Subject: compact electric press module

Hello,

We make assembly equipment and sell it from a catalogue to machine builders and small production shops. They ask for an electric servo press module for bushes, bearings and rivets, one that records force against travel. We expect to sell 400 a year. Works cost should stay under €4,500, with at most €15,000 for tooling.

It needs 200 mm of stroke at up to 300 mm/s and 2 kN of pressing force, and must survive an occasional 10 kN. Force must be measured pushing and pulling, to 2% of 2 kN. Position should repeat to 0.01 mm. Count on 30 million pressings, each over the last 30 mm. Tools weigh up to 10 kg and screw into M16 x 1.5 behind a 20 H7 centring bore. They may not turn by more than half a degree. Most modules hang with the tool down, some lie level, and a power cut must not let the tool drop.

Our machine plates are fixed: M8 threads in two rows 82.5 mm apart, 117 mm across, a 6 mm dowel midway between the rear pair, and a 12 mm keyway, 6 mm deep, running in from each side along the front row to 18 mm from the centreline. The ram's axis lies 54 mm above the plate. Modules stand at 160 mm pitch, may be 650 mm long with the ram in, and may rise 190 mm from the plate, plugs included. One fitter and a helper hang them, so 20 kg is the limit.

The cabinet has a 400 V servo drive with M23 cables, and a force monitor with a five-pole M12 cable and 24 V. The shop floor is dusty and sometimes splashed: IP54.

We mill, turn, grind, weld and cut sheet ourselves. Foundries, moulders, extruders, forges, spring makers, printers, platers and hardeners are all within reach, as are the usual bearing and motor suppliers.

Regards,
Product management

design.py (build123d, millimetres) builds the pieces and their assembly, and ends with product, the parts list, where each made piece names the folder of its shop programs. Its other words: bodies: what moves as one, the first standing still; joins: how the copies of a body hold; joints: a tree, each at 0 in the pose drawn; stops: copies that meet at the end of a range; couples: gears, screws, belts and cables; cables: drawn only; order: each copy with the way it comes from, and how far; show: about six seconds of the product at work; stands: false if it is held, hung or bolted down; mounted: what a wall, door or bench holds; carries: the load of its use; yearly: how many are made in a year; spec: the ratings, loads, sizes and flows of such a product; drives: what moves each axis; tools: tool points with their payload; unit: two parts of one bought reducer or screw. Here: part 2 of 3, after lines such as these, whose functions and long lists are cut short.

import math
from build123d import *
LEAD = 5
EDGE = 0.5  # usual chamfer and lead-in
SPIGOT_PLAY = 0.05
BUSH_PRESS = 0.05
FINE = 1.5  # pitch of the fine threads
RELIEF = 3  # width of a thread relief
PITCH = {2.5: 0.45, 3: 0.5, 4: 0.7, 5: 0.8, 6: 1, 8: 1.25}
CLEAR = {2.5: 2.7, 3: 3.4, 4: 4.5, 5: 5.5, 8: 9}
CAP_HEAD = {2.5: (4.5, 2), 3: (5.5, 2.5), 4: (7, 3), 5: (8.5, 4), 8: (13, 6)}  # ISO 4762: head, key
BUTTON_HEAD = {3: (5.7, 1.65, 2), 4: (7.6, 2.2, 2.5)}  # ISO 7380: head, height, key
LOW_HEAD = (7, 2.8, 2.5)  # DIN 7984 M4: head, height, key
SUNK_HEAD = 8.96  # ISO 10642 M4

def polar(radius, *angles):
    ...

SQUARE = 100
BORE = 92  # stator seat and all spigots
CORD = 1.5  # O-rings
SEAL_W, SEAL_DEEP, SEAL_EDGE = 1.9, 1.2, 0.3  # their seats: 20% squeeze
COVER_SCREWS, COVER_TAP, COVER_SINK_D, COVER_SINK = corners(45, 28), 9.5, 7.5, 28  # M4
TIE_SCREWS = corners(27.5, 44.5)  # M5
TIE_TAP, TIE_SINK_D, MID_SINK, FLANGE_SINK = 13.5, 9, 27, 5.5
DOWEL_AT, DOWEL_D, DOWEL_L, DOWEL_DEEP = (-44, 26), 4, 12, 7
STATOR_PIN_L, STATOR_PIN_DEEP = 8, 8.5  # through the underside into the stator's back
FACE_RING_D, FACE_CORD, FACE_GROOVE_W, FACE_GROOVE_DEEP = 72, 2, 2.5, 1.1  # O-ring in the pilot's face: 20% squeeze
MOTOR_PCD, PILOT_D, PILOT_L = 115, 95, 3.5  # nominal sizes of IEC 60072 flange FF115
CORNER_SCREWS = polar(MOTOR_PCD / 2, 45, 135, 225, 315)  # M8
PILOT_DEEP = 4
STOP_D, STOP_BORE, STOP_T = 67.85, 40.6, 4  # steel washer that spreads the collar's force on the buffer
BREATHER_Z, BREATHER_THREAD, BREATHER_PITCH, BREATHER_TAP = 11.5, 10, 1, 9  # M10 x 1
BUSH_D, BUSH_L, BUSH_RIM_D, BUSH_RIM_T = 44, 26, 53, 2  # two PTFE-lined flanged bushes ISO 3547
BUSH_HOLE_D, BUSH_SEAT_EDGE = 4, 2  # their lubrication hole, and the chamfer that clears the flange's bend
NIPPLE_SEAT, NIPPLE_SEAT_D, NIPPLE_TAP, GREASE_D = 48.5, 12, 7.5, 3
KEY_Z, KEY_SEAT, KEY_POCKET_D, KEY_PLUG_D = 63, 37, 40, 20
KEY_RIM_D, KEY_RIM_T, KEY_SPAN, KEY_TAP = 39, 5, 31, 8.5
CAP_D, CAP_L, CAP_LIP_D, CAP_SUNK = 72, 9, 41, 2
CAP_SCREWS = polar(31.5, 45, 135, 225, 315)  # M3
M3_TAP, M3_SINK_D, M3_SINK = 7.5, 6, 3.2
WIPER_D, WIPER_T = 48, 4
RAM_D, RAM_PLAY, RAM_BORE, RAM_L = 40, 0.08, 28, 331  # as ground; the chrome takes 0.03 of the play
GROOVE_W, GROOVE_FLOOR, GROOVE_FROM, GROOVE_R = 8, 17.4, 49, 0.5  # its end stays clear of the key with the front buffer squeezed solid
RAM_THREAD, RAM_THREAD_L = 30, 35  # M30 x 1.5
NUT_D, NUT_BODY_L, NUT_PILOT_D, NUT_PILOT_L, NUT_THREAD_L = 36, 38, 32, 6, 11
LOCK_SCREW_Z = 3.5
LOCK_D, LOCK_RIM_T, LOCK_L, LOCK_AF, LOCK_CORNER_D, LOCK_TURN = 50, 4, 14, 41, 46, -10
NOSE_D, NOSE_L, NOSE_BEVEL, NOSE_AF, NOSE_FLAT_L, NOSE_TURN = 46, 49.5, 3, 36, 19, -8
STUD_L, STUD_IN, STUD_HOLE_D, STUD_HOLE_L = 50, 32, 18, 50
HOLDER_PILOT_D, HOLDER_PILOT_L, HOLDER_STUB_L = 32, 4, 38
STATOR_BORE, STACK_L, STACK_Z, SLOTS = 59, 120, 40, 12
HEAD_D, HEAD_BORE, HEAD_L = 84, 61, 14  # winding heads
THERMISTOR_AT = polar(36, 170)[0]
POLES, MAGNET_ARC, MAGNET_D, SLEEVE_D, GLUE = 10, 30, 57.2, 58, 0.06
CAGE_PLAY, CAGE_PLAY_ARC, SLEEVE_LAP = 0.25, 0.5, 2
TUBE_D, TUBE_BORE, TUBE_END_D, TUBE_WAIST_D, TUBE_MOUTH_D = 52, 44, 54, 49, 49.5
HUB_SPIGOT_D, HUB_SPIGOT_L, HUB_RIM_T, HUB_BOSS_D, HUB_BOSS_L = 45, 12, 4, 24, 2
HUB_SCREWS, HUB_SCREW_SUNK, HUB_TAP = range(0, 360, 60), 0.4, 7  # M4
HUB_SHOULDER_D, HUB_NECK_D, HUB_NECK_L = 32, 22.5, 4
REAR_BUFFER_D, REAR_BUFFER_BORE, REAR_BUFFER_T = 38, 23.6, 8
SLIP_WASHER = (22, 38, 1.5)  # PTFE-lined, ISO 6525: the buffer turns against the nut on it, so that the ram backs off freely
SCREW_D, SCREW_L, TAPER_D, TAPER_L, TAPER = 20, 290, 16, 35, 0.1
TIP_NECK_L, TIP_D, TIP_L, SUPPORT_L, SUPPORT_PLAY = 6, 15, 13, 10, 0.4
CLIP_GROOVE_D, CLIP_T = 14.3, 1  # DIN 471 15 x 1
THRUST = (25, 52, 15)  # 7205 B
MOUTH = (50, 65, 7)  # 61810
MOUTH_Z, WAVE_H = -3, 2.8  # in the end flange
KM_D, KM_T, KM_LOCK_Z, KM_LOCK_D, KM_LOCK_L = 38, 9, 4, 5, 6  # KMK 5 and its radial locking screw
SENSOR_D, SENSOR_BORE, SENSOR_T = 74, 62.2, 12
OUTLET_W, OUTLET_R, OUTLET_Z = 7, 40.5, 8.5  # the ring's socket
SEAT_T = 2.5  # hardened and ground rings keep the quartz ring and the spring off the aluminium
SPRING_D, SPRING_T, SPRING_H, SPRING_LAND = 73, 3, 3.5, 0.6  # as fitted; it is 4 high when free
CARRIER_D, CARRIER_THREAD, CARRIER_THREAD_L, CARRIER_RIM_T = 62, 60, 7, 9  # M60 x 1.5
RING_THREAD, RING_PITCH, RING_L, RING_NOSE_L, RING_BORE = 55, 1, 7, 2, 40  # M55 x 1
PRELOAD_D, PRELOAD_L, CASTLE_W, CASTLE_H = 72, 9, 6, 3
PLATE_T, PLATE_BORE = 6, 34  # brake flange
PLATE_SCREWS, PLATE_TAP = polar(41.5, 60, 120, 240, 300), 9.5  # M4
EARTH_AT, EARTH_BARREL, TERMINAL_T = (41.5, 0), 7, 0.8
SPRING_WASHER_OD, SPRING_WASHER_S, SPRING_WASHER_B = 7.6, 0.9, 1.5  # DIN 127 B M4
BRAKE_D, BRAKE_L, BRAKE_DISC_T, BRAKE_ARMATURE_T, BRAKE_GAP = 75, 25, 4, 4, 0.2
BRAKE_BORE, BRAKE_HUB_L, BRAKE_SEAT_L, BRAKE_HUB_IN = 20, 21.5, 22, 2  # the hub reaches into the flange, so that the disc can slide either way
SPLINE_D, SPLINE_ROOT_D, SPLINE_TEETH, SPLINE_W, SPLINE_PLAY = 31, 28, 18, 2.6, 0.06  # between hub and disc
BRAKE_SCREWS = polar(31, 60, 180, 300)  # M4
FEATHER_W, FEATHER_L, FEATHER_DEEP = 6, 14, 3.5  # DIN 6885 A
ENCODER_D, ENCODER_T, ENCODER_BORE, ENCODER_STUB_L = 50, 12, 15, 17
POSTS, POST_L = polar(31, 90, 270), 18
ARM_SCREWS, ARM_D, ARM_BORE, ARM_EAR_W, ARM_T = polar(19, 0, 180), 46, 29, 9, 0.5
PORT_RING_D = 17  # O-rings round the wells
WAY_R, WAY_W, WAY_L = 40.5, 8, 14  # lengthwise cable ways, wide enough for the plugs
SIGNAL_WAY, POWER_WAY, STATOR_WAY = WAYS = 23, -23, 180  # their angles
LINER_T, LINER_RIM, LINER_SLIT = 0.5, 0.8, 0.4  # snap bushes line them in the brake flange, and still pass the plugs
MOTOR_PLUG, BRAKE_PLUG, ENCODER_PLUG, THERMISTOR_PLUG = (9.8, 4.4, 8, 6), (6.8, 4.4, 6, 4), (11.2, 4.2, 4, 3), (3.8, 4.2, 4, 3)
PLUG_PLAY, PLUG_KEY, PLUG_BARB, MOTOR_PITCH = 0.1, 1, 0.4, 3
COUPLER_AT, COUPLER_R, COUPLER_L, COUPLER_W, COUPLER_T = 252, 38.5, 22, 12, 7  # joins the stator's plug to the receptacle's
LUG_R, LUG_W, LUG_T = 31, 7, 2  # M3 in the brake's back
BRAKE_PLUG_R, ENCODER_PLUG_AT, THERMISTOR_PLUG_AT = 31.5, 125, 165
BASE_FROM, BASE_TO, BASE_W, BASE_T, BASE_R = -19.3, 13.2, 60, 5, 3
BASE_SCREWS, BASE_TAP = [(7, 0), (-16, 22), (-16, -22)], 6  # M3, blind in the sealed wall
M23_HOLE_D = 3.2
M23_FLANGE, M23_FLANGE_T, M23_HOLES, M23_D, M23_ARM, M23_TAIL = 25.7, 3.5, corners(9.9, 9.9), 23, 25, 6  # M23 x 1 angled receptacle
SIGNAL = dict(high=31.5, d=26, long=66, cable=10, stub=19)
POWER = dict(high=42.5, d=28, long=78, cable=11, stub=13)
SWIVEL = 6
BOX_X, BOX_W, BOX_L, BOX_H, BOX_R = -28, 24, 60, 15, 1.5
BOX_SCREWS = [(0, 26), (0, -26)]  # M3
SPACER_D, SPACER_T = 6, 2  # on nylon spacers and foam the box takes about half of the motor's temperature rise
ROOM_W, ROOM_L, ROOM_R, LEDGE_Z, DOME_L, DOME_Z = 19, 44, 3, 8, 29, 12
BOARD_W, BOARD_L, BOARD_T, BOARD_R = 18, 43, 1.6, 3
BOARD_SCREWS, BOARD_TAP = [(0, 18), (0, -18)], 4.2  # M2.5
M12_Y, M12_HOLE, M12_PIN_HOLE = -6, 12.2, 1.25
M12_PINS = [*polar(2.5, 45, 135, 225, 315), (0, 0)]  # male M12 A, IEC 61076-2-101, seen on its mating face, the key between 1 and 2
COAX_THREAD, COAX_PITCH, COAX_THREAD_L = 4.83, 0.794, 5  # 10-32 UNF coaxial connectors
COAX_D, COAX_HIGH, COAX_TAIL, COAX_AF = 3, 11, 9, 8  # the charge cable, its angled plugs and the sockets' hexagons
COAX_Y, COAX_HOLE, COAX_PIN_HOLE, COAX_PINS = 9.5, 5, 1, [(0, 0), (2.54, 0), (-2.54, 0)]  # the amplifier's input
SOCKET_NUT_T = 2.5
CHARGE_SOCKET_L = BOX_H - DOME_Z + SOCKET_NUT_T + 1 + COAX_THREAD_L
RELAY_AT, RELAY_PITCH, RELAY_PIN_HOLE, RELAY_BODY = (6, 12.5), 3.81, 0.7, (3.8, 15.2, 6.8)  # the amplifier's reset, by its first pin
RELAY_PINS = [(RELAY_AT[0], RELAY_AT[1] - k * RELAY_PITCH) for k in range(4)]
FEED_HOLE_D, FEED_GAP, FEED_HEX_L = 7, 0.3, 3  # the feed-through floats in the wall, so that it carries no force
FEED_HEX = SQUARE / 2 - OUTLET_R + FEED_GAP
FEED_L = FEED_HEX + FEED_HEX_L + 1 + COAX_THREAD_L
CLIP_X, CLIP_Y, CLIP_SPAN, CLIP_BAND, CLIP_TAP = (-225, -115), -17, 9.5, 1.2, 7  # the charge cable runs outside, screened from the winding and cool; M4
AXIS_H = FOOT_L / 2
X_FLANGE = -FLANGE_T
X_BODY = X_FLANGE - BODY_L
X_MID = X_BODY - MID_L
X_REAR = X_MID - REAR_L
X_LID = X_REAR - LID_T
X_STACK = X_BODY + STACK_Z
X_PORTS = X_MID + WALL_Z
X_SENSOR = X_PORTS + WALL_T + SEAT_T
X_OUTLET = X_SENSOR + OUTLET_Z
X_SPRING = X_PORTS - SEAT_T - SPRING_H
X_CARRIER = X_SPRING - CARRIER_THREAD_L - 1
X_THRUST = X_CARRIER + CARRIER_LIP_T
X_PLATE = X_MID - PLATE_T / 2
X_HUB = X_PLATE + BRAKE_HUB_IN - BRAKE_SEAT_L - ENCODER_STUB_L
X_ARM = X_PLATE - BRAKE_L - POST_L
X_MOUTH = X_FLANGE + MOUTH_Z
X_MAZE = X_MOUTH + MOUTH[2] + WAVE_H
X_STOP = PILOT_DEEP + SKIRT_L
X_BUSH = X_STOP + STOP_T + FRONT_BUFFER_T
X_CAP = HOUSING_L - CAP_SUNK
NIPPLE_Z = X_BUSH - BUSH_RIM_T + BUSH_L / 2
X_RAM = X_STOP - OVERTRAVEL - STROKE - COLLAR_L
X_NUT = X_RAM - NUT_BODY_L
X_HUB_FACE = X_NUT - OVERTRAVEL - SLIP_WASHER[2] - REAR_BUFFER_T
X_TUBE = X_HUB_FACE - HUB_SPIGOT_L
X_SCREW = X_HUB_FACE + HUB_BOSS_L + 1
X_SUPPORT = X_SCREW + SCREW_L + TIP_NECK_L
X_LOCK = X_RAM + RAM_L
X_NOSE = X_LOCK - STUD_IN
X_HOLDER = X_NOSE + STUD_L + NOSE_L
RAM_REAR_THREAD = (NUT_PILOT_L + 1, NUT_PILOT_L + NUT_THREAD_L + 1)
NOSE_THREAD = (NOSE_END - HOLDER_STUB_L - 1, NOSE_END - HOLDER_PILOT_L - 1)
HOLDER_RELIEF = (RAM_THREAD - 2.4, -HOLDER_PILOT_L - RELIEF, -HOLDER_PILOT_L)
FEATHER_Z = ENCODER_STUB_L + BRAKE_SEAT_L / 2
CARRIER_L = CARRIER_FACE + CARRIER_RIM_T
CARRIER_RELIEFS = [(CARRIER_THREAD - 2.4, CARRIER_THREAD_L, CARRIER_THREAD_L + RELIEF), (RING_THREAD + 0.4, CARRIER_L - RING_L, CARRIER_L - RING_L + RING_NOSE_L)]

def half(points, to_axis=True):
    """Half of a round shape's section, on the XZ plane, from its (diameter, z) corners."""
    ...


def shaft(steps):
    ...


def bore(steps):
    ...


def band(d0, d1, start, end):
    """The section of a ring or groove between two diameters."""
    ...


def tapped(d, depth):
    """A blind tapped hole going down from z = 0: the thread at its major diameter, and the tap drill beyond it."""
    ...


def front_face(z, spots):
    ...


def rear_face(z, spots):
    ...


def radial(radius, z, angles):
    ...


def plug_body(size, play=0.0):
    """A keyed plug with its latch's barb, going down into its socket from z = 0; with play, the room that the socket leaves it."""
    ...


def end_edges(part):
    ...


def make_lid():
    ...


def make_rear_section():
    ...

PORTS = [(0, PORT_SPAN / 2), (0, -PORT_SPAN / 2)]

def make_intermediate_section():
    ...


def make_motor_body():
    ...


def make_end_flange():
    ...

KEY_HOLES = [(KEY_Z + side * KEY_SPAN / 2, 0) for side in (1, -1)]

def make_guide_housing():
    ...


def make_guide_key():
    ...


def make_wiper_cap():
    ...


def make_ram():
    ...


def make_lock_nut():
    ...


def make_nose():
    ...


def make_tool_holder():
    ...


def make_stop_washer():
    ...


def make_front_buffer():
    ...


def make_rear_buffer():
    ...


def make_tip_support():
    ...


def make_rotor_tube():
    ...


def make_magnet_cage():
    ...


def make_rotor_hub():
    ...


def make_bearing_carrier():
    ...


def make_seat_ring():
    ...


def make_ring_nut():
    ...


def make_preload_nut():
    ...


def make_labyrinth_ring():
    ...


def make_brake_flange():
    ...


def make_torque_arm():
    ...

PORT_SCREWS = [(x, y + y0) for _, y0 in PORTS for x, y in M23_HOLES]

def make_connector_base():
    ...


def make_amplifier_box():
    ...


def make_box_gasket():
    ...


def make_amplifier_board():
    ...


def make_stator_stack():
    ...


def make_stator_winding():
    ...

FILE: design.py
def make_thermistor():
    with BuildPart() as thermistor:
        revolve(shaft([(3, 0, 8)]), Axis.Z)
    return thermistor.part


def make_magnet():
    with BuildPart() as magnet:
        revolve(half([(TUBE_D + GLUE, EDGE), (TUBE_D + 2 * EDGE, 0), (MAGNET_D, 0), (MAGNET_D, STACK_L), (TUBE_D + GLUE, STACK_L)], to_axis=False), Axis.Z, MAGNET_ARC)
    return magnet.part


def make_magnet_sleeve():
    with BuildPart() as sleeve:
        revolve(band(MAGNET_D + GLUE, SLEEVE_D, -SLEEVE_LAP, STACK_L + SLEEVE_LAP), Axis.Z)
    return sleeve.part


# ---------------------------------------------------------------- Bought: ball screw, bearings, force ring
def make_ball_screw():
    journal = SCREW_L + TIP_NECK_L
    with BuildPart() as screw:
        revolve(shaft([(SCREW_D, 0, SCREW_L, 1), (TIP_D + 2, SCREW_L, journal, 0.2), (TIP_D, journal, journal + TIP_L)]), Axis.Z)
        revolve(half([(TAPER_D - TAPER * TAPER_L, -TAPER_L), (TAPER_D, 0)]), Axis.Z)
        revolve(band(CLIP_GROOVE_D, TIP_D + 1, journal + SUPPORT_L, journal + SUPPORT_L + CLIP_T + 0.1), Axis.Z, mode=Mode.SUBTRACT)
        with Locations(*rear_face(-TAPER_L, [(0, 0)])):
            add(tapped(8, 16), mode=Mode.SUBTRACT)
    return screw.part


def make_ball_nut():
    pilot = NUT_BODY_L + NUT_PILOT_L
    with BuildPart() as nut:
        revolve(shaft([(NUT_D, 0, NUT_BODY_L), (NUT_PILOT_D - SPIGOT_PLAY, NUT_BODY_L, pilot), (RAM_THREAD, pilot, pilot + NUT_THREAD_L, 1.2)]), Axis.Z)
        Hole(SCREW_D / 2)
        with BuildSketch(Plane.XY.offset(NUT_BODY_L - 14)):  # spanner flats
            Circle(NUT_D)
            Rectangle(NUT_D - 4, 2 * NUT_D, mode=Mode.SUBTRACT)
        extrude(amount=10, mode=Mode.SUBTRACT)
    return nut.part


def make_guide_bush():  # the flange's underside is at z = 0
    end = BUSH_RIM_T - BUSH_L
    with BuildPart() as bush:
        revolve(shaft([(BUSH_D + BUSH_PRESS, end, 0, (0.4, 0)), (BUSH_RIM_D, 0, BUSH_RIM_T, 0)]), Axis.Z)
        revolve(bore([(RAM_D, end, BUSH_RIM_T, (0.3, 1))]), Axis.Z, mode=Mode.SUBTRACT)
        with Locations(*radial(BUSH_D / 2, end + BUSH_L / 2, [0])):
            Hole(BUSH_HOLE_D / 2, BUSH_D / 4)
    return bush.part


def make_thrust_washer():
    with BuildPart() as washer:
        revolve(band(*SLIP_WASHER[:2], 0, SLIP_WASHER[2]), Axis.Z)
    return washer.part


def make_circlip():
    with BuildPart() as clip:
        with BuildSketch():
            with Locations((0, 0.45)):
                Circle(CLIP_GROOVE_D / 2 + 1.75)
            with Locations((3.3, -8.5), (-3.3, -8.5)):
                Circle(1.7)
                Circle(0.85, mode=Mode.SUBTRACT)
            Circle(CLIP_GROOVE_D / 2, mode=Mode.SUBTRACT)
            Rectangle(3.4, TIP_D, align=(Align.CENTER, Align.MAX), mode=Mode.SUBTRACT)
        extrude(amount=CLIP_T)
    return clip.part


def ball_size(size):
    return (size[1] - size[0]) * 0.28


def bearing_ring(size, outer, angular=False):
    """A ring with its race. An angular-contact outer ring has its low shoulder at the front."""
    d, big, wide = size
    pitch, ball = (d + big) / 2, ball_size(size)
    low, high = (pitch + 0.6 * ball, big) if outer else (d, pitch - 0.6 * ball)
    with BuildPart() as ring:
        with BuildSketch(Plane.XZ):
            with Locations(((low + high) / 4, wide / 2)):
                Rectangle((high - low) / 2, wide)
            chamfer(vertices(), 0.04 * wide)
            with Locations((pitch / 2, wide / 2)):
                Circle(0.51 * ball, mode=Mode.SUBTRACT)
                if angular:
                    Rectangle(0.9 * ball, wide, align=(Align.CENTER, Align.MIN), mode=Mode.SUBTRACT)
        revolve(axis=Axis.Z)
    return ring.part


def bearing_balls(size, count):
    pitch, ball = (size[0] + size[1]) / 2, ball_size(size)
    with BuildPart() as balls:
        revolve(band(pitch - 0.3 * ball, pitch + 0.3 * ball, size[2] / 2 - 0.2 * ball, size[2] / 2 + 0.6 * ball), Axis.Z)
        with Locations((0, 0, size[2] / 2)):
            with PolarLocations(pitch / 2, count):
                Sphere(ball / 2)
    return balls.part


def make_thrust_outer_ring():
    return bearing_ring(THRUST, outer=True, angular=True)


def make_thrust_inner_ring():
    return bearing_ring(THRUST, outer=False)


def make_thrust_balls():
    return bearing_balls(THRUST, 13)


def make_mouth_outer_ring():
    return bearing_ring(MOUTH, outer=True)


def make_mouth_inner_ring():
    return bearing_ring(MOUTH, outer=False)


def make_mouth_balls():
    return bearing_balls(MOUTH, 24)


def make_wave_spring():
    thick = 0.6
    rise = (WAVE_H - thick) / 2
    rims = [Edge.make_spline([(*polar(d / 2, a)[0], rise + rise * math.cos(math.radians(3 * a))) for a in range(0, 360, 10)], periodic=True) for d in (MOUTH[1] - 6, MOUTH[1] - 0.6)]
    with BuildPart() as spring:
        extrude(Face.make_surface_from_curves(*rims), amount=thick, dir=(0, 0, 1))
    return spring.part


def make_shaft_nut():
    with BuildPart() as nut:
        revolve(half([(KM_D, 0), (KM_D, KM_T - 2), (HUB_SHOULDER_D, KM_T)]), Axis.Z)
        Hole(THRUST[0] / 2)
        with PolarLocations(KM_D / 2, 4, start_angle=45):
            Box(4, 5, 2 * KM_T, mode=Mode.SUBTRACT)
        with Locations(*radial(KM_D / 2, KM_LOCK_Z, [0])):
            Hole(KM_LOCK_D / 2, KM_D / 2)
    return nut.part


def make_force_ring():
    with BuildPart() as ring:
        revolve(shaft([(SENSOR_D, 0, SENSOR_T)]), Axis.Z)
        with Locations((OUTLET_R, 0, OUTLET_Z)):
            Box(OUTLET_W, OUTLET_W, OUTLET_W, align=(Align.MAX, Align.CENTER, Align.CENTER))
        with Locations(*radial(OUTLET_R, OUTLET_Z, [0])):
            Hole(COAX_THREAD / 2, COAX_THREAD_L)
        revolve(bore([(SENSOR_BORE, 0, SENSOR_T)]), Axis.Z, mode=Mode.SUBTRACT)
    return ring.part


def make_preload_spring():
    cone, land = SPRING_H - SPRING_T, 2 * SPRING_LAND
    section = [(SENSOR_BORE, 0), (SENSOR_BORE + land, 0), (SPRING_D, cone), (SPRING_D, SPRING_H), (SPRING_D - land, SPRING_H), (SENSOR_BORE, SPRING_T)]
    with BuildPart() as spring:
        revolve(half(section, to_axis=False), Axis.Z)
    return spring.part


# ---------------------------------------------------------------- Bought: brake and encoder; z points to the rear
# The brake stands released: the armature lies on its poles, and the disc floats on its splines with half the air gap on each side.
BRAKE_POLE = BRAKE_DISC_T + BRAKE_ARMATURE_T + BRAKE_GAP
BRAKE_COIL = (42, 55, BRAKE_POLE, BRAKE_L - 4)
BRAKE_SLEEVE_D = 7
ENCODER_BACK = BRAKE_L + POST_L
SET_SCREW_Z = BRAKE_L + 3
ENCODER_CLAMP_D = 24
ENCODER_FRONT = BRAKE_SEAT_L - BRAKE_HUB_IN
ENCODER_PLUG_Z = ENCODER_BACK - ENCODER_T / 2
BRAKE_TAPS = POSTS + polar(LUG_R, -COUPLER_AT)
BRAKE_SOCKET = Location((BRAKE_PLUG_R, 0, BRAKE_L), (0, 0, -90))
ENCODER_SOCKET, THERMISTOR_SOCKET = [place * Rot(0, 0, 90) for place in radial(ENCODER_D / 2, ENCODER_PLUG_Z, [-ENCODER_PLUG_AT, -THERMISTOR_PLUG_AT])]
COUPLER_SOCKETS = [Plane(origin=(COUPLER_R, side * COUPLER_L / 2, COUPLER_W / 2), x_dir=(0, 0, side), z_dir=(0, side, 0)).location for side in (1, -1)]


def make_brake_body():
    with BuildPart() as body:
        revolve(shaft([(BRAKE_D, BRAKE_POLE, BRAKE_L)]), Axis.Z)
        revolve(band(*BRAKE_COIL), Axis.Z, mode=Mode.SUBTRACT)
        with BuildSketch():
            with Locations(*BRAKE_SCREWS):
                Circle(BRAKE_SLEEVE_D / 2)
        extrude(amount=BRAKE_POLE)
        Hole(SPLINE_D / 2 + 0.5)
        with Locations(*BRAKE_SCREWS):
            Hole(CLEAR[4] / 2)
        with Locations(*front_face(BRAKE_L, BRAKE_TAPS)):
            add(tapped(3, M3_TAP), mode=Mode.SUBTRACT)
        with Locations(BRAKE_SOCKET):
            add(plug_body(BRAKE_PLUG, PLUG_PLAY), mode=Mode.SUBTRACT)
    return body.part


def make_brake_coil():
    with BuildPart() as coil:
        revolve(band(*BRAKE_COIL), Axis.Z)
    return coil.part


def make_brake_armature():
    with BuildPart() as armature:
        revolve(band(SPLINE_D + 1, BRAKE_D - 1, BRAKE_POLE - BRAKE_ARMATURE_T, BRAKE_POLE), Axis.Z)
        with Locations(*BRAKE_SCREWS):
            Hole(BRAKE_SLEEVE_D / 2 + 0.1)
    return armature.part


def splines(play=0.0):
    with BuildSketch(mode=Mode.PRIVATE) as section:
        with PolarLocations(SPLINE_ROOT_D / 2, SPLINE_TEETH):
            Rectangle(2 * (SPLINE_D - SPLINE_ROOT_D), SPLINE_W + play)
        Circle(SPLINE_D / 2 + play, mode=Mode.INTERSECT)
        Circle(SPLINE_ROOT_D / 2 + play)
    return section.sketch


def make_brake_hub():
    start, end = -BRAKE_HUB_IN, BRAKE_HUB_L - BRAKE_HUB_IN
    with BuildPart() as hub:
        extrude(Plane.XY.offset(start) * splines(), amount=BRAKE_HUB_L)
        revolve(bore([(BRAKE_BORE, start, end)]), Axis.Z, mode=Mode.SUBTRACT)
        Box(BRAKE_BORE / 2 + 2.8, FEATHER_W, 2 * BRAKE_HUB_L, align=(Align.MIN, Align.CENTER, Align.CENTER), mode=Mode.SUBTRACT)
    return hub.part


def make_brake_disc():
    with BuildPart() as disc:
        revolve(shaft([(53, BRAKE_GAP / 2, BRAKE_GAP / 2 + BRAKE_DISC_T, 0)]), Axis.Z)
        extrude(splines(SPLINE_PLAY), amount=BRAKE_POLE, mode=Mode.SUBTRACT)
    return disc.part


def make_feather_key():
    with BuildPart() as key:
        with BuildSketch():
            SlotOverall(FEATHER_L, FEATHER_W)
        extrude(amount=FEATHER_W)
        chamfer(end_edges(key), 0.3)
    return key.part


def make_encoder_body():
    with BuildPart() as body:
        revolve(shaft([(ENCODER_D, ENCODER_BACK - ENCODER_T, ENCODER_BACK - 0.5)]), Axis.Z)
        with Locations(*front_face(ENCODER_BACK, ARM_SCREWS)):
            Cylinder(3.5, 1, align=(Align.CENTER, Align.CENTER, Align.MAX))
            add(tapped(3, 6), mode=Mode.SUBTRACT)
        Hole(ENCODER_BORE / 2 + 2.55)
        for socket, size in ((ENCODER_SOCKET, ENCODER_PLUG), (THERMISTOR_SOCKET, THERMISTOR_PLUG)):
            with Locations(socket):
                add(plug_body(size, PLUG_PLAY), mode=Mode.SUBTRACT)
    return body.part


def make_encoder_shaft():
    clamp = ENCODER_BACK - ENCODER_T - 0.3
    with BuildPart() as sleeve:
        revolve(shaft([(ENCODER_CLAMP_D, ENCODER_FRONT, clamp), (ENCODER_BORE + 5, clamp, ENCODER_BACK - 0.5)]), Axis.Z)
        revolve(bore([(ENCODER_BORE, ENCODER_FRONT, ENCODER_BACK - 0.5)]), Axis.Z, mode=Mode.SUBTRACT)
        with Locations(*radial(ENCODER_CLAMP_D / 2, SET_SCREW_Z, [0])):
            Hole(3 / 2, ENCODER_CLAMP_D / 2)
    return sleeve.part


def make_standoff():
    with BuildPart() as post:
        with BuildSketch():
            RegularPolygon(5.5 / 2, 6, major_radius=False)
        extrude(amount=POST_L)
        revolve(shaft([(3, -6, 0, (0.3, 0))]), Axis.Z)
        with Locations((0, 0, POST_L)):
            Hole(3 / 2, 7)
    return post.part


def make_inner_plug(size):
    with BuildPart() as shell:
        add(plug_body(size))
    return shell.part


def make_cable_bush():  # it lies along x, with its rim under z = 0
    with BuildPart() as bush:
        with BuildSketch():
            SlotOverall(WAY_L - PLUG_PLAY, WAY_W - PLUG_PLAY)
        extrude(amount=PLATE_T)
        with BuildSketch():
            SlotOverall(WAY_L + 2 * LINER_RIM, WAY_W + 2 * LINER_RIM)
        extrude(amount=-LINER_RIM)
        with BuildSketch(Plane.XY.offset(PLATE_T - SEAL_EDGE)):  # the barb lies in the way's chamfer
            SlotOverall(WAY_L - PLUG_PLAY, WAY_W - PLUG_PLAY)
        extrude(amount=SEAL_EDGE, taper=-45)
        with BuildSketch():
            SlotOverall(WAY_L - 2 * LINER_T, WAY_W - 2 * LINER_T)
            Rectangle(LINER_SLIT, WAY_W, align=(Align.CENTER, Align.MIN))
        extrude(amount=PLATE_T, both=True, mode=Mode.SUBTRACT)
    return bush.part


def make_motor_coupler():
    with BuildPart() as coupler:
        with BuildSketch():
            SlotCenterPoint(((LUG_R + COUPLER_R) / 2, 0), (LUG_R, 0), LUG_W)
            with Locations((LUG_R, 0)):
                Circle(CLEAR[3] / 2, mode=Mode.SUBTRACT)
        extrude(amount=LUG_T)
        with Locations((COUPLER_R, 0, COUPLER_W / 2)):
            Box(COUPLER_T, COUPLER_L, COUPLER_W)
        with Locations(*COUPLER_SOCKETS):
            add(plug_body(MOTOR_PLUG, PLUG_PLAY), mode=Mode.SUBTRACT)
    return coupler.part


def make_spring_washer_washer():
    with BuildPart() as washer:
        Cylinder(SPRING_WASHER_OD / 2, SPRING_WASHER_S, align=(Align.CENTER, Align.CENTER, Align.MIN))
        Cylinder(SPRING_WASHER_OD / 2 - SPRING_WASHER_B, 3 * SPRING_WASHER_S, mode=Mode.SUBTRACT)
        with Locations(Location((SPRING_WASHER_OD / 2, 0, SPRING_WASHER_S / 2), (30, 0, 0))):  # the slanting split
            Box(SPRING_WASHER_OD / 2, 0.12 * SPRING_WASHER_B + 0.1, 4 * SPRING_WASHER_S, mode=Mode.SUBTRACT)
    return washer.part


def make_earth_terminal():
    with BuildPart() as terminal:
        with BuildSketch():
            Circle(3.9)
            SlotCenterPoint((0, -EARTH_BARREL / 2), (0, -EARTH_BARREL), 3.6)
            Circle(2.15, mode=Mode.SUBTRACT)
        extrude(amount=TERMINAL_T)
        with Locations((0, -EARTH_BARREL, 0)):
            Cylinder(1.8, 7, align=(Align.CENTER, Align.CENTER, Align.MIN))
    return terminal.part


# ---------------------------------------------------------------- Bought: connectors and fittings
def elbow_plane(kind):
    """At the elbow of a receptacle, with z along its swivelled arm."""
    return Plane(origin=(0, 0, kind["high"]), x_dir=(0, 0, 1), z_dir=(*polar(1, -SWIVEL)[0], 0))


def receptacle(kind):
    arm, high = elbow_plane(kind), kind["high"]
    with BuildPart() as shell:
        with BuildLine():
            Polyline((0, 0, M23_FLANGE_T), arm.origin, arm.offset(M23_ARM).origin)
        with BuildSketch(Plane.XY.offset(M23_FLANGE_T)):
            Circle(M23_D / 2 - 0.5)
        sweep(transition=Transition.RIGHT)  # the mitred elbow
        revolve(shaft([(M23_D + 0.6, high - 15, high - 9)]), Axis.Z)  # the swivel ring
        with BuildSketch(arm.offset(M23_ARM)):
            Circle(M23_D / 2)
        extrude(amount=8)
        with BuildSketch():
            RectangleRounded(M23_FLANGE, M23_FLANGE, 3)
            with Locations(*M23_HOLES):
                Circle(M23_HOLE_D / 2, mode=Mode.SUBTRACT)
        extrude(amount=M23_FLANGE_T)
        with BuildSketch(arm.offset(M23_ARM - 6)):
            Circle(9)
        extrude(amount=14, mode=Mode.SUBTRACT)
        Cylinder(7, M23_TAIL, align=(Align.CENTER, Align.CENTER, Align.MAX))  # the contact carrier
    return shell.part


def plug(kind):
    d, long = kind["d"], kind["long"]
    gland = long - 17
    steps = [(d, 0, 24, 1), (d - 1.6, 24, gland - 5, 0), (d - 0.6, gland - 5, gland - 3.5, 0.3), (d - 1.6, gland - 3.5, gland - 2.5, 0), (d - 0.6, gland - 2.5, gland - 1, 0.3),
             (d - 1.6, gland - 1, gland, 0), (d + 0.6, gland, long - 2, (EDGE, 3)), (kind["cable"] + 4, long - 2, long)]
    with BuildPart() as shell:
        revolve(shaft(steps), Axis.Z)
        with BuildSketch(Plane.XY.offset(3)):  # flutes of the coupling nut
            with PolarLocations(d / 2 + 1.9, 14):
                Circle(2.5)
        extrude(amount=19, mode=Mode.SUBTRACT)
        with BuildSketch(Plane.XY.offset(25)):  # straight knurl of the body
            with PolarLocations(d / 2 - 0.8, 28):
                Rectangle(0.6, 0.6, rotation=45)
        extrude(amount=gland - 31, mode=Mode.SUBTRACT)
        with BuildSketch(Plane.XY.offset(gland + 2)):  # spanner flats of the gland
            Circle(d)
            Rectangle(d - 2, 2 * d, mode=Mode.SUBTRACT)
        extrude(amount=15, mode=Mode.SUBTRACT)
        revolve(band(17.8, M23_D, 0, 8), Axis.Z, mode=Mode.SUBTRACT)
        with Locations((0, 0, long)):
            Hole(kind["cable"] / 2, 20)
    return shell.part


def cable_end(kind):
    with BuildPart() as cable:
        revolve(shaft([(kind["cable"], kind["long"] - 20, kind["long"] + kind["stub"])]), Axis.Z)
    return cable.part


def make_signal_receptacle():
    return receptacle(SIGNAL)


def make_power_receptacle():
    return receptacle(POWER)


def make_signal_plug():
    return plug(SIGNAL)


def make_power_plug():
    return plug(POWER)


def make_signal_cable_end():
    return cable_end(SIGNAL)


def make_power_cable_end():
    return cable_end(POWER)


def make_force_socket():
    drop = DOME_Z - LEDGE_Z
    with BuildPart() as socket:
        revolve(shaft([(16, -drop, 0, 0.2), (12, 0, 14)]), Axis.Z)
        with Locations((0, 0, 14)):
            Hole(5, 10)
        with BuildSketch(Plane.XY.offset(-drop - 3)):
            with Locations(*M12_PINS):
                Circle(0.5)
        extrude(amount=drop + 13)
        with Locations((0, 5, 9)):
            Box(1.4, 1.8, 10)  # the key
    return socket.part


def make_socket_nut(d, flats):
    with BuildPart() as nut:
        with BuildSketch():
            RegularPolygon(flats / 2, 6, major_radius=False)
            Circle(d / 2, mode=Mode.SUBTRACT)
        extrude(amount=SOCKET_NUT_T)
    return nut.part


def make_charge_socket():
    drop = DOME_Z - LEDGE_Z
    with BuildPart() as socket:
        revolve(shaft([(COAX_AF, -drop, 0, 0.2), (COAX_THREAD, 0, CHARGE_SOCKET_L, 0.4)]), Axis.Z)
        with BuildSketch(Plane.XY.offset(-drop)):
            with Locations(*COAX_PINS):
                Circle(0.4)
        extrude(amount=-3)
    return socket.part


def make_reed_relay():  # in the board's coordinates
    with BuildPart() as relay:
        with Locations((RELAY_AT[0], RELAY_AT[1] - 1.5 * RELAY_PITCH, BOARD_T)):
            Box(*RELAY_BODY, align=(Align.CENTER, Align.CENTER, Align.MIN))
        with BuildSketch(Plane.XY.offset(BOARD_T)):
            with Locations(*RELAY_PINS):
                Rectangle(0.25, 0.5)
        extrude(amount=-3)
    return relay.part


def make_feed_through():
    with BuildPart() as adaptor:
        revolve(shaft([(COAX_THREAD, 1 - COAX_THREAD_L, 0, 0.4), (FEED_HOLE_D - 0.2, 0, FEED_HEX, (EDGE, 0)), (COAX_THREAD, FEED_HEX, FEED_L, 0.4)]), Axis.Z)
        with BuildSketch(Plane.XY.offset(FEED_HEX)):
            RegularPolygon(COAX_AF / 2, 6, major_radius=False, rotation=30)
        extrude(amount=FEED_HEX_L)
    return adaptor.part


def make_charge_plug():
    with BuildPart() as shell:
        revolve(shaft([(6.5, 0, COAX_HIGH + 3)]), Axis.Z)
        with BuildSketch(Plane.YZ):
            with Locations((0, COAX_HIGH)):
                Circle(COAX_D / 2 + 0.6)
        extrude(amount=COAX_TAIL)
        with Locations(*rear_face(0, [(0, 0)])):
            Hole(COAX_THREAD / 2, COAX_THREAD_L)
    return shell.part


def make_cable_clip():  # the cable runs along y
    loop, legs = COAX_D / 2 + CLIP_BAND, CLIP_SPAN + 5
    with BuildPart() as clip:
        with BuildSketch(Plane.XZ):
            Rectangle(legs, 2 * CLIP_BAND, align=(Align.MIN, Align.MIN))
            with Locations((0, loop)):
                Circle(loop)
                Circle(COAX_D / 2, mode=Mode.SUBTRACT)
        extrude(amount=5, both=True)
        fillet(clip.edges().filter_by(Axis.Z).group_by(Axis.X)[-1], 4)
        with Locations((CLIP_SPAN, 0)):
            Hole(2.2)
    return clip.part


def make_box_spacer():
    with BuildPart() as spacer:
        revolve(band(3.2, SPACER_D, 0, SPACER_T), Axis.Z)
    return spacer.part


def make_grease_nipple():
    with BuildPart() as nipple:
        revolve(half([(4.8, -5.5), (6, -4.9), (6, 3), (4.9, 4.4), (4.9, 5.8), (6.5, 6.8), (6.5, 7.9), (3.2, 10.5)]), Axis.Z)
        with BuildSketch():
            RegularPolygon(7 / 2, 6, major_radius=False, rotation=30)
        extrude(amount=3)
        with Locations((0, 0, 10.5)):
            Cylinder(1, 1, mode=Mode.SUBTRACT)
        with Locations((0, 0, 9.6)):
            Sphere(0.9)  # the ball that closes it
        with Locations((0, 0, -5.5)):
            Cylinder(1.25, 8.5, align=(Align.CENTER, Align.CENTER, Align.MIN), mode=Mode.SUBTRACT)
    return nipple.part


def make_breather():
    with BuildPart() as vent:
        revolve(shaft([(BREATHER_THREAD, -7, 0), (12, 0, 8, (0, 1.5))]), Axis.Z)
        with BuildSketch():
            RegularPolygon(13 / 2, 6, major_radius=False)
        extrude(amount=3)
        with Locations(*rear_face(-7, [(0, 0)])):
            Hole(3, 13)
    return vent.part

def make_wiper():
    lip = RAM_D - RAM_PLAY - 0.2
    with BuildPart() as wiper:
        revolve(half([(RAM_D + 1, 0), (WIPER_D, 0), (WIPER_D, WIPER_T - EDGE), (WIPER_D - 1, WIPER_T), (lip, WIPER_T), (lip, WIPER_T - 1)], to_axis=False), Axis.Z)
        with Locations((GROOVE_FLOOR, 0, WIPER_T - 2)):  # tongue that closes the ram's groove
            Box(4, GROOVE_W, 2, align=(Align.MIN, Align.CENTER, Align.MIN))
    return wiper.part


def make_o_ring(d, cord=CORD):
    with BuildPart() as ring:
        Torus((d + cord) / 2, cord / 2)
    return ring.part


# ---------------------------------------------------------------- Bought: fasteners
def screw(points, key, top, deep):
    """A screw from its half section, with a hexagon socket."""
    with BuildPart() as fastener:
        revolve(half(points), Axis.Z)
        with BuildSketch(Plane.XY.offset(top)):
            RegularPolygon(key / 2, 6, major_radius=False)
        extrude(amount=-deep, mode=Mode.SUBTRACT)
    return fastener.part


def shank(d, length):
    return [(0.78 * d, -length), (d, 0.11 * d - length)]


def make_cap_screw(d, length):
    head, key = CAP_HEAD[d]
    return screw([*shank(d, length), (d, 0), (head, 0), (head, 0.9 * d), (head - 0.2 * d, d)], key, d, 0.55 * d)


def make_button_screw(d, length):
    head, high, key = BUTTON_HEAD[d]
    return screw([*shank(d, length), (d, 0), (head, 0), (head, 0.15 * high), (0.9 * head, 0.45 * high), (0.7 * head, 0.8 * high), (0.45 * head, high)], key, high, 0.6 * high)


def make_low_screw(length):
    head, high, key = LOW_HEAD
    return screw([*shank(4, length), (4, 0), (head, 0), (head, high - 0.4), (head - 0.8, high)], key, high, 2.3)


def make_sunk_screw(d, length):
    return screw([*shank(d, length), (d, (d - SUNK_HEAD) / 2), (SUNK_HEAD, 0)], 2.5, 0, 1.8)


def make_set_screw(d, length):
    return screw([*shank(d, length), (d, 0)], d / 2, 0, d / 2)


def make_dowel(length):
    with BuildPart() as dowel:
        revolve(shaft([(DOWEL_D, 0, length, 0.4)]), Axis.Z)
    return dowel.part


# ---------------------------------------------------------------- Places in the product
def forward(x):
    """On the centreline, with z toward the nose and x toward the connectors."""
    return Plane(origin=(x, 0, AXIS_H), x_dir=(0, 1, 0), z_dir=(1, 0, 0)).location


def backward(x):
    return Plane(origin=(x, 0, AXIS_H), x_dir=(0, 1, 0), z_dir=(-1, 0, 0)).location


def outward(x, y):
    """On the connector side, with z away from the centreline."""
    return Plane(origin=(x, y, AXIS_H), x_dir=(1, 0, 0), z_dir=(0, 1, 0)).location


def heads_forward(x, spots):
    return [forward(x) * place for place in front_face(0, spots)]


def heads_back(x, spots):
    return [forward(x) * place for place in rear_face(0, spots)]


Y_SEAT = SQUARE / 2
ON_BASE = outward(X_PORTS, Y_SEAT)
ON_BOX = outward(BOX_X, Y_SEAT + SPACER_T)
ON_BOARD = ON_BOX * Location((0, 0, LEDGE_Z), (0, 180, 0))
ON_SIGNAL = ON_BASE * Pos(*PORTS[1], BASE_T)
ON_POWER = ON_BASE * Pos(*PORTS[0], BASE_T)
ON_BRAKE = backward(X_PLATE)
ON_COUPLER = ON_BRAKE * Location((0, 0, BRAKE_L), (0, 0, -COUPLER_AT))
Y_RING_PLUG = OUTLET_R + FEED_L - COAX_THREAD_L
Y_BOX_PLUG = Y_SEAT + SPACER_T + DOME_Z + CHARGE_SOCKET_L - COAX_THREAD_L
ON_CLIPS = [outward(x, Y_SEAT) * Location((0, -CLIP_Y, 0), (0, 0, 90)) for x in CLIP_X]
THRUST_PLACES = [backward(X_THRUST + THRUST[2]), forward(X_THRUST + THRUST[2])]  # back to back
SEAL_X = [X_REAR + SEAL_DEEP / 2, X_MID - SEAL_DEEP / 2, X_BODY + SEAL_DEEP / 2, X_FLANGE - SEAL_DEEP / 2]


# ---------------------------------------------------------------- The product
def thread(male, d, pitch, start, end):
    start, end = [(0, 0, p) if isinstance(p, (int, float)) else tuple(p) for p in (start, end)]
    return {"male": male, "d": d, "pitch": pitch, "from": list(start), "to": list(end)}


def made(folder, material, finish, *threads):
    return {"folder": folder, "material": material, "finish": finish, **({"threads": list(threads)} if threads else {})}


def bought(name, material, finish, grams, *threads):
    return {"bought": name, "material": material, "finish": finish, "grams": grams, **({"threads": list(threads)} if threads else {})}


def copies(name, count):
    return [f"{name}-{k + 1}" for k in range(count)]


def put(names, way, travel):
    return {"put": [names] if isinstance(names, str) else names, "from": way, "travel": travel}


def lead(d, finish, *points):
    """A fixed cable through (x, y, height over the centreline, direction)."""
    return {"d": d, "finish": finish, "through": [["frame", [x, y, AXIS_H + z], way] for x, y, z, way in points]}


def around(x, radius, angle, way):
    """A cable's point by its angle about the centreline; way is a direction, or 1 or -1 for running round with or against that angle."""
    return x, *polar(radius, angle)[0], way if isinstance(way, list) else [0, *polar(way, angle + 90)[0]]


def tail(place, size, aside=0, way=1):
    """Where a lead leaves an inner plug (way = 1) or enters it (-1)."""
    spot = (place * Pos(aside, 0, size[3])).position
    return spot.X, spot.Y, spot.Z - AXIS_H, list(way * Plane(place).z_dir)


def from_pins(angle, ahead=2):
    """From a receptacle's contact down its well and back into the cable way."""
    return (X_PORTS + ahead, Y_PINS, polar(LEAD_R, angle)[0][1], IN), around(X_PORTS + ahead - 13, LEAD_R, angle, BACK)


def to_coupler(angle, k, way):
    """Phase k from beside the brake round to its plug on the motor coupler."""
    x, plug_at = X_PLATE - BRAKE_L - COUPLER_W / 2 - (k - 1) * MOTOR_PITCH, ON_COUPLER * COUPLER_SOCKETS[way < 0]
    return (around(x + 9, LEAD_R, angle, BACK), around(x, LEAD_R + 1, angle + way * 13, way), around(x, LEAD_R + 1.5, COUPLER_AT - way * 38, way),
            tail(plug_at, MOTOR_PLUG, way * (k - 1) * MOTOR_PITCH, -1))


def m23_thread(kind):
    arm = elbow_plane(kind)
    return thread(True, M23_D, 1, arm.offset(M23_ARM).origin, arm.offset(M23_ARM + 8).origin)


FRONT, BACK, OUT, IN, DOWN = [1, 0, 0], [-1, 0, 0], [0, 1, 0], [0, -1, 0], [0, 0, -1]
RED = "#c20a14 paint"
ALUMINIUM, EXTRUSION, STEEL = "aluminium 6061-T6", "aluminium 6063-T6", "alloy steel 42CrMo4"
STATOR = "frameless servo motor stator 92 x 120, 400 V, 4 N m, 12 N m peak, 3.3 A, with thermistor"
# L10 of the screw, pressing over 30 mm a cycle: 73 million cycles at the rated 2 kN, 6 million at the motor's lasting 4.5 kN. An overload stays far under its static rating.
BALL_SCREW = "ball screw and nut 20 x 5, thread 290 long, ends machined to drawing, 15.2 kN"
THRUST_BEARING = "angular contact ball bearing 7205 B, 25 x 52 x 15, sealed and greased, universally matched for light preload"
MOUTH_BEARING = "thin section bearing 61810, 50 x 65 x 7, radial, 6.1 kN, clearance C3, shielded and greased"
BRAKE = "spring-applied brake 6 N m, 24 V, 12 W, bore 20, 75 x 25, disc on a splined hub, with keyed socket"
ENCODER = "absolute multiturn encoder 50 x 12, hollow shaft 15, 32768 steps x 4096 turns, 5 V, with keyed sockets for cable and thermistor"
SIGNAL_PLUG = "M23 cable plug, 12 poles, with shielded feedback cable"
POWER_PLUG = "M23 cable plug, 6 poles, 630 V 28 A, with shielded motor cable"
PHASE_PLUG = "keyed latching connector plug, 3 poles, pitch 3, 600 V 13 A"
Y_PINS = Y_SEAT + BASE_T - M23_TAIL
X_HEAD = X_STACK - HEAD_L
LEAD_R = WAY_R + 0.5
X_ENCODER_PLUG = X_PLATE - ENCODER_PLUG_Z
PHASES = ("black plastic", "brown plastic", "grey plastic")
INNER_PLUGS = {"Stator plug-1": ON_COUPLER * COUPLER_SOCKETS[0], "Supply plug-1": ON_COUPLER * COUPLER_SOCKETS[1], "Brake plug-1": ON_BRAKE * BRAKE_SOCKET,
               "Encoder plug-1": ON_BRAKE * ENCODER_SOCKET, "Thermistor plug-1": ON_BRAKE * THERMISTOR_SOCKET}

if __name__ == "__main__":
    magnet, o_ring, dowel, standoff = make_magnet(), make_o_ring(BORE), make_dowel(DOWEL_L), make_standoff()
    seat_ring, guide_bush, motor_plug = make_seat_ring(), make_guide_bush(), make_inner_plug(MOTOR_PLUG)
    charge_plug, cable_clip, cable_bush, spacer = make_charge_plug(), make_cable_clip(), make_cable_bush(), make_box_spacer()
    outer_ring, inner_ring, balls = make_thrust_outer_ring(), make_thrust_inner_ring(), make_thrust_balls()
    m3x8, m3x12, m3x20, m25x5 = make_cap_screw(3, 8), make_cap_screw(3, 12), make_cap_screw(3, 20), make_cap_screw(2.5, 5)
    m4x12, m4x14, m4x30 = make_cap_screw(4, 12), make_cap_screw(4, 14), make_cap_screw(4, 30)
    m5x20, m5x35, m8x30 = make_cap_screw(5, 20), make_cap_screw(5, 35), make_cap_screw(8, 30)
    port_ring = make_o_ring(PORT_RING_D)
    lid_screw, arm_screw, hub_screw = make_low_screw(10), make_button_screw(3, 5), make_sunk_screw(4, 10)
    base_screw, clip_screw = make_button_screw(3, 10), make_button_screw(4, 8)
    signal_arm, power_arm = ON_SIGNAL * elbow_plane(SIGNAL).offset(M23_ARM).location, ON_POWER * elbow_plane(POWER).offset(M23_ARM).location
    assembly = Compound(children=[
        forward(X_BODY) * make_motor_body(),  # Motor body-1
        forward(0) * make_guide_housing(),  # Guide housing-1
        forward(X_FLANGE) * make_end_flange(),  # End flange-1
        forward(X_MID) * make_intermediate_section(),  # Intermediate section-1
        forward(X_REAR) * make_rear_section(),  # Rear section-1
        forward(X_LID) * make_lid(),  # Lid-1
        *[forward(x) * o_ring for x in SEAL_X],  # O-ring
        *[forward(x) * Pos(DOWEL_AT) * dowel for x in (X_BODY - DOWEL_L / 2, X_FLANGE - DOWEL_L / 2)],  # Dowel
        *[place * m8x30 for place in heads_back(X_FLANGE, CORNER_SCREWS)],  # Corner screw
        *[place * m5x20 for place in heads_forward(-FLANGE_SINK, TIE_SCREWS)],  # Flange screw
        *[place * m5x35 for place in heads_back(X_MID + MID_SINK, TIE_SCREWS)],  # Section screw
        *[place * m4x30 for place in heads_back(X_REAR + COVER_SINK, COVER_SCREWS)],  # Cover screw
        *[place * lid_screw for place in heads_back(X_LID, TIE_SCREWS)],  # Lid screw
        forward(X_STACK) * make_stator_stack(),  # Stator stack-1
        forward(X_STACK) * make_stator_winding(),  # Stator winding-1
        forward(X_HEAD) * Pos(THERMISTOR_AT) * make_thermistor(),  # Thermistor-1
        forward(X_STACK) * radial(SQUARE / 2 - STATOR_PIN_L, STACK_L / 2, [-90])[0] * make_dowel(STATOR_PIN_L),  # Stator pin-1
        forward(X_TUBE) * make_rotor_tube(),  # Rotor tube-1
        forward(X_STACK) * make_magnet_cage(),  # Magnet cage-1
        *[forward(X_STACK) * Rot(0, 0, 360 / POLES * k) * magnet for k in range(POLES)],  # Rotor magnet
        forward(X_STACK) * make_magnet_sleeve(),  # Magnet sleeve-1
        forward(X_HUB) * make_rotor_hub(),  # Rotor hub-1
        *[forward(X_TUBE) * place * hub_screw for place in radial(TUBE_END_D / 2 - HUB_SCREW_SUNK, HUB_SPIGOT_L / 2, HUB_SCREWS)],  # Hub screw
        forward(X_SCREW) * make_ball_screw(),  # Ball screw-1
        backward(X_HUB) * make_cap_screw(8, 90),  # Drawbolt-1
        forward(X_HUB_FACE) * make_rear_buffer(),  # Rear buffer-1
        forward(X_HUB_FACE + REAR_BUFFER_T) * make_thrust_washer(),  # Thrust washer-1
        forward(X_SUPPORT) * make_tip_support(),  # Tip support-1
        forward(X_SUPPORT + SUPPORT_L + 0.05) * make_circlip(),  # Circlip-1
        forward(X_CARRIER) * make_bearing_carrier(),  # Bearing carrier-1
        *[place * outer_ring for place in THRUST_PLACES],  # Thrust bearing outer ring
        *[place * inner_ring for place in THRUST_PLACES],  # Thrust bearing inner ring
        *[place * balls for place in THRUST_PLACES],  # Thrust bearing balls
        forward(X_THRUST + 2 * THRUST[2]) * make_ring_nut(),  # Ring nut-1
        forward(X_THRUST - KM_T) * make_shaft_nut(),  # Shaft nut-1
        outward(X_THRUST - KM_T + KM_LOCK_Z, THRUST[0] / 2 + KM_LOCK_L) * make_set_screw(KM_LOCK_D, KM_LOCK_L),  # Shaft nut set screw-1
        forward(X_SENSOR) * make_force_ring(),  # Force ring-1
        *[forward(x - SEAT_T) * seat_ring for x in (X_SENSOR, X_PORTS)],  # Seat ring
        forward(X_SPRING) * make_preload_spring(),  # Preload spring-1
        forward(X_SPRING - PRELOAD_L) * make_preload_nut(),  # Preload nut-1
        outward(X_OUTLET, OUTLET_R) * make_feed_through(),  # Feed-through-1
        forward(X_MOUTH) * make_mouth_outer_ring(),  # Front bearing outer ring-1
        forward(X_MOUTH) * make_mouth_inner_ring(),  # Front bearing inner ring-1
        forward(X_MOUTH) * make_mouth_balls(),  # Front bearing balls-1
        forward(X_MAZE - WAVE_H) * make_wave_spring(),  # Wave spring-1
        forward(X_MAZE) * make_labyrinth_ring(),  # Labyrinth ring-1
        forward(X_NUT) * make_ball_nut(),  # Ball nut-1
        forward(X_RAM) * make_ram(),  # Ram-1
        outward(X_RAM + LOCK_SCREW_Z, (NUT_PILOT_D - SPIGOT_PLAY) / 2 + 5) * make_set_screw(4, 5),  # Nut set screw-1
        forward(X_LOCK) * Rot(0, 0, LOCK_TURN) * make_lock_nut(),  # Lock nut-1
        forward(X_NOSE) * Rot(0, 0, NOSE_TURN) * make_nose(),  # Nose-1
        forward(X_HOLDER) * make_tool_holder(),  # Tool holder-1
        *[place * guide_bush for place in (backward(X_BUSH), forward(X_CAP))],  # Guide bush
        forward(X_STOP + STOP_T) * make_front_buffer(),  # Front buffer-1
        forward(X_STOP) * make_stop_washer(),  # Stop washer-1
        forward((PILOT_L - FACE_GROOVE_DEEP + PILOT_DEEP) / 2) * make_o_ring(FACE_RING_D, FACE_CORD),  # Flange O-ring-1
        outward(KEY_Z, KEY_SEAT - SEAL_DEEP / 2) * make_o_ring(KEY_PLUG_D),  # Key O-ring-1
        outward(KEY_Z, KEY_SEAT) * make_guide_key(),  # Guide key-1
        *[outward(x, KEY_SEAT + KEY_RIM_T) * m4x12 for x, _ in KEY_HOLES],  # Key screw
        forward(X_CAP + BUSH_RIM_T) * make_wiper(),  # Wiper-1
        forward(X_CAP) * make_wiper_cap(),  # Wiper cap-1
        *[place * m3x12 for place in heads_forward(X_CAP + CAP_L - M3_SINK, CAP_SCREWS)],  # Cap screw
        outward(NIPPLE_Z, NIPPLE_SEAT) * make_grease_nipple(),  # Grease nipple-1
        outward(BREATHER_Z, SQUARE / 2) * make_breather(),  # Breather-1
        forward(X_PLATE) * make_brake_flange(),  # Brake flange-1
        *[place * m4x14 for place in heads_back(X_PLATE, PLATE_SCREWS)],  # Brake flange screw
        *[forward(X_PLATE) * Rot(0, 0, angle) * Location((WAY_R, 0, 0), (0, 0, 90)) * cable_bush for angle in WAYS],  # Cable bush
        ON_BRAKE * Pos(EARTH_AT) * make_earth_terminal(),  # Earth terminal-1
        ON_BRAKE * Pos(*EARTH_AT, TERMINAL_T) * make_spring_washer_washer(),  # Earth washer-1
        ON_BRAKE * Pos(*EARTH_AT, TERMINAL_T + SPRING_WASHER_S) * make_cap_screw(4, 6),  # Earth screw-1
        outward(X_HUB + FEATHER_Z, BRAKE_BORE / 2 - FEATHER_DEEP) * make_feather_key(),  # Brake key-1
        ON_BRAKE * make_brake_body(),  # Brake body-1
        ON_BRAKE * make_brake_coil(),  # Brake coil-1
        ON_BRAKE * make_brake_armature(),  # Brake armature-1
        ON_BRAKE * make_brake_disc(),  # Brake disc-1
        ON_BRAKE * make_brake_hub(),  # Brake hub-1
        *[ON_BRAKE * place * m4x30 for place in front_face(BRAKE_L, BRAKE_SCREWS)],  # Brake screw
        *[ON_BRAKE * place * standoff for place in front_face(BRAKE_L, POSTS)],  # Standoff
        ON_BRAKE * make_encoder_body(),  # Encoder body-1
        ON_BRAKE * make_encoder_shaft(),  # Encoder shaft-1
        outward(X_PLATE - SET_SCREW_Z, ENCODER_BORE / 2 + 4) * make_set_screw(3, 4),  # Encoder set screw-1
        backward(X_ARM) * make_torque_arm(),  # Torque arm-1
        *[backward(X_ARM) * place * arm_screw for place in front_face(ARM_T, ARM_SCREWS + POSTS)],  # Arm screw
        ON_COUPLER * make_motor_coupler(),  # Motor coupler-1
        ON_COUPLER * Pos(LUG_R, 0, LUG_T) * m3x8,  # Coupler screw-1
        INNER_PLUGS["Stator plug-1"] * motor_plug,  # Stator plug-1
        INNER_PLUGS["Supply plug-1"] * motor_plug,  # Supply plug-1
        INNER_PLUGS["Brake plug-1"] * make_inner_plug(BRAKE_PLUG),  # Brake plug-1
        INNER_PLUGS["Encoder plug-1"] * make_inner_plug(ENCODER_PLUG),  # Encoder plug-1
        INNER_PLUGS["Thermistor plug-1"] * make_inner_plug(THERMISTOR_PLUG),  # Thermistor plug-1
        *[ON_BASE * Pos(*spot, SEAL_DEEP / 2) * port_ring for spot in PORTS],  # Port O-ring
        ON_BASE * make_connector_base(),  # Connector base-1
        *[ON_BASE * place * base_screw for place in front_face(BASE_T, BASE_SCREWS)],  # Base screw
        ON_SIGNAL * make_signal_receptacle(),  # Signal receptacle-1
        ON_POWER * make_power_receptacle(),  # Power receptacle-1
        *[ON_BASE * place * m3x8 for place in front_face(BASE_T + M23_FLANGE_T, PORT_SCREWS)],  # Receptacle screw
        signal_arm * make_signal_plug(),  # Signal plug-1
        signal_arm * make_signal_cable_end(),  # Signal cable end-1
        power_arm * make_power_plug(),  # Power plug-1
        power_arm * make_power_cable_end(),  # Power cable end-1
        ON_BOX * Pos(0, 0, -SPACER_T) * make_box_gasket(),  # Box gasket-1
        *[ON_BOX * place * spacer for place in front_face(-SPACER_T, BOX_SCREWS)],  # Box spacer
        ON_BOX * make_amplifier_box(),  # Amplifier box-1
        ON_BOARD * make_amplifier_board(),  # Amplifier board-1
        ON_BOARD * make_reed_relay(),  # Reed relay-1
        *[ON_BOX * place * m25x5 for place in rear_face(LEDGE_Z - BOARD_T, BOARD_SCREWS)],  # Board screw
        ON_BOX * Pos(0, M12_Y, DOME_Z) * make_force_socket(),  # Force socket-1
        ON_BOX * Pos(0, M12_Y, BOX_H) * make_socket_nut(12, 15),  # Socket nut-1
        ON_BOX * Pos(0, COAX_Y, DOME_Z) * make_charge_socket(),  # Charge socket-1
        ON_BOX * Pos(0, COAX_Y, BOX_H) * make_socket_nut(COAX_THREAD, COAX_AF),  # Charge socket nut-1
        *[ON_BOX * place * m3x20 for place in front_face(BOX_H - M3_SINK, BOX_SCREWS)],  # Box screw
        outward(X_OUTLET, Y_RING_PLUG) * charge_plug,  # Charge plug-1
        outward(BOX_X, Y_BOX_PLUG) * Location((0, COAX_Y, 0), (0, 0, 180)) * charge_plug,  # Charge plug-2
        *[place * cable_clip for place in ON_CLIPS],  # Cable clip
        *[place * Pos(CLIP_SPAN, 0, 2 * CLIP_BAND) * clip_screw for place in ON_CLIPS],  # Clip screw
    ])

product = {
    "name": "NC joining module with hollow-shaft motor, 200 mm stroke",
    "yearly": 400,
    "pieces": {
        "Motor body": made("motor_body", EXTRUSION, RED),
        "Guide housing": made("guide_housing", ALUMINIUM, RED),
        "End flange": made("end_flange", ALUMINIUM, RED),
        "Intermediate section": made("intermediate_section", ALUMINIUM, RED),
        "Rear section": made("rear_section", EXTRUSION, RED),
        "Lid": made("lid", ALUMINIUM, RED),
        "Connector base": made("connector_base", ALUMINIUM, RED),
        "Amplifier box": made("amplifier_box", ALUMINIUM, RED),
        "Wiper cap": made("wiper_cap", ALUMINIUM, "aluminium"),
        "Labyrinth ring": made("labyrinth_ring", ALUMINIUM, "aluminium"),
        "Rotor tube": made("rotor_tube", STEEL, "steel"),
        "Magnet cage": made("magnet_cage", "PA12", "white plastic"),
        "Rotor hub": made("rotor_hub", STEEL, "steel"),
        "Bearing carrier": made("bearing_carrier", STEEL, "steel", thread(True, CARRIER_THREAD, FINE, 0, CARRIER_THREAD_L), thread(False, RING_THREAD, RING_PITCH, CARRIER_RELIEFS[1][2], CARRIER_L)),
        "Ring nut": made("ring_nut", "steel C45", "blackened steel", thread(True, RING_THREAD, RING_PITCH, RING_NOSE_L, RING_L)),
        "Preload nut": made("preload_nut", "steel C45", "blackened steel", thread(False, CARRIER_THREAD, FINE, 0, PRELOAD_L)),
        "Seat ring": made("seat_ring", STEEL, "ground steel"),
        "Brake flange": made("brake_flange", "steel C45", "steel"),
        "Torque arm": made("torque_arm", "stainless spring steel 301", "stainless steel"),
        "Ram": made("ram", STEEL, "chrome", thread(False, RAM_THREAD, FINE, *RAM_REAR_THREAD), thread(False, RAM_THREAD, FINE, RAM_L - RAM_THREAD_L, RAM_L)),
        "Guide key": made("guide_key", STEEL, "blackened steel"),
        "Tip support": made("tip_support", "acetal (POM)", "white plastic"),
        "Lock nut": made("lock_nut", "steel C45", "zinc steel", thread(False, RAM_THREAD, FINE, 0, LOCK_L)),
        "Nose": made("nose", STEEL, "steel", thread(True, RAM_THREAD, FINE, 0, STUD_L - RELIEF), thread(False, RAM_THREAD, FINE, *NOSE_THREAD)),
        "Tool holder": made("tool_holder", STEEL, "steel", thread(True, RAM_THREAD, FINE, -HOLDER_STUB_L, HOLDER_RELIEF[1])),
        "Stop washer": made("stop_washer", STEEL, "steel"),
        "Front buffer": made("front_buffer", "rubber NBR", "black rubber"),
        "Rear buffer": made("rear_buffer", "rubber NBR", "black rubber"),
        "Box gasket": made("box_gasket", "foam", "black foam"),  # closed-cell
        "Amplifier board": made("amplifier_board", "FR4", "green"),
        "Stator stack": bought(STATOR, "laminated silicon steel", "grey steel", 2400),
        "Stator winding": bought(STATOR, "copper, potted", "copper", 800),
        "Thermistor": bought(STATOR, "ceramic in a sleeve", "white plastic", 0.2),
        "Rotor magnet": bought("servo motor rotor magnet, NdFeB N38SH arc 57.2 x 52 x 120", "neodymium", "nickel", 33),
        "Magnet sleeve": bought("glass-fibre sleeve 58 x 0.4 x 124", "glass fibre in epoxy", "#c9c08a plastic", 15),
        "Ball screw": bought(BALL_SCREW, "bearing steel", "bright steel", 750, thread(True, SCREW_D, LEAD, 0, SCREW_L), thread(False, 8, PITCH[8], -TAPER_L, 16 - TAPER_L)),
        "Ball nut": bought(BALL_SCREW, "bearing steel", "grey steel", 240, thread(False, SCREW_D, LEAD, 0, NUT_BODY_L + NUT_PILOT_L + NUT_THREAD_L),
                           thread(True, RAM_THREAD, FINE, NUT_BODY_L + NUT_PILOT_L, NUT_BODY_L + NUT_PILOT_L + NUT_THREAD_L)),
        "Guide bush": bought("flanged composite bush 40 x 44 x 26, flange 53, PTFE-lined, with lubrication hole", "mild steel strip with sintered bronze and PTFE lining", "tin-plated steel", 62),
        "Thrust washer": bought("composite thrust washer 22 x 38 x 1.5, PTFE-lined", "mild steel strip with sintered bronze and PTFE lining", "tin-plated steel", 8.5),
        "Thrust bearing outer ring": bought(THRUST_BEARING, "bearing steel", "ground steel", 60),
        "Thrust bearing inner ring": bought(THRUST_BEARING, "bearing steel", "ground steel", 42),
        "Thrust bearing balls": bought(THRUST_BEARING, "bearing steel", "bright steel", 28),
        "Front bearing outer ring": bought(MOUTH_BEARING, "bearing steel", "ground steel", 24),
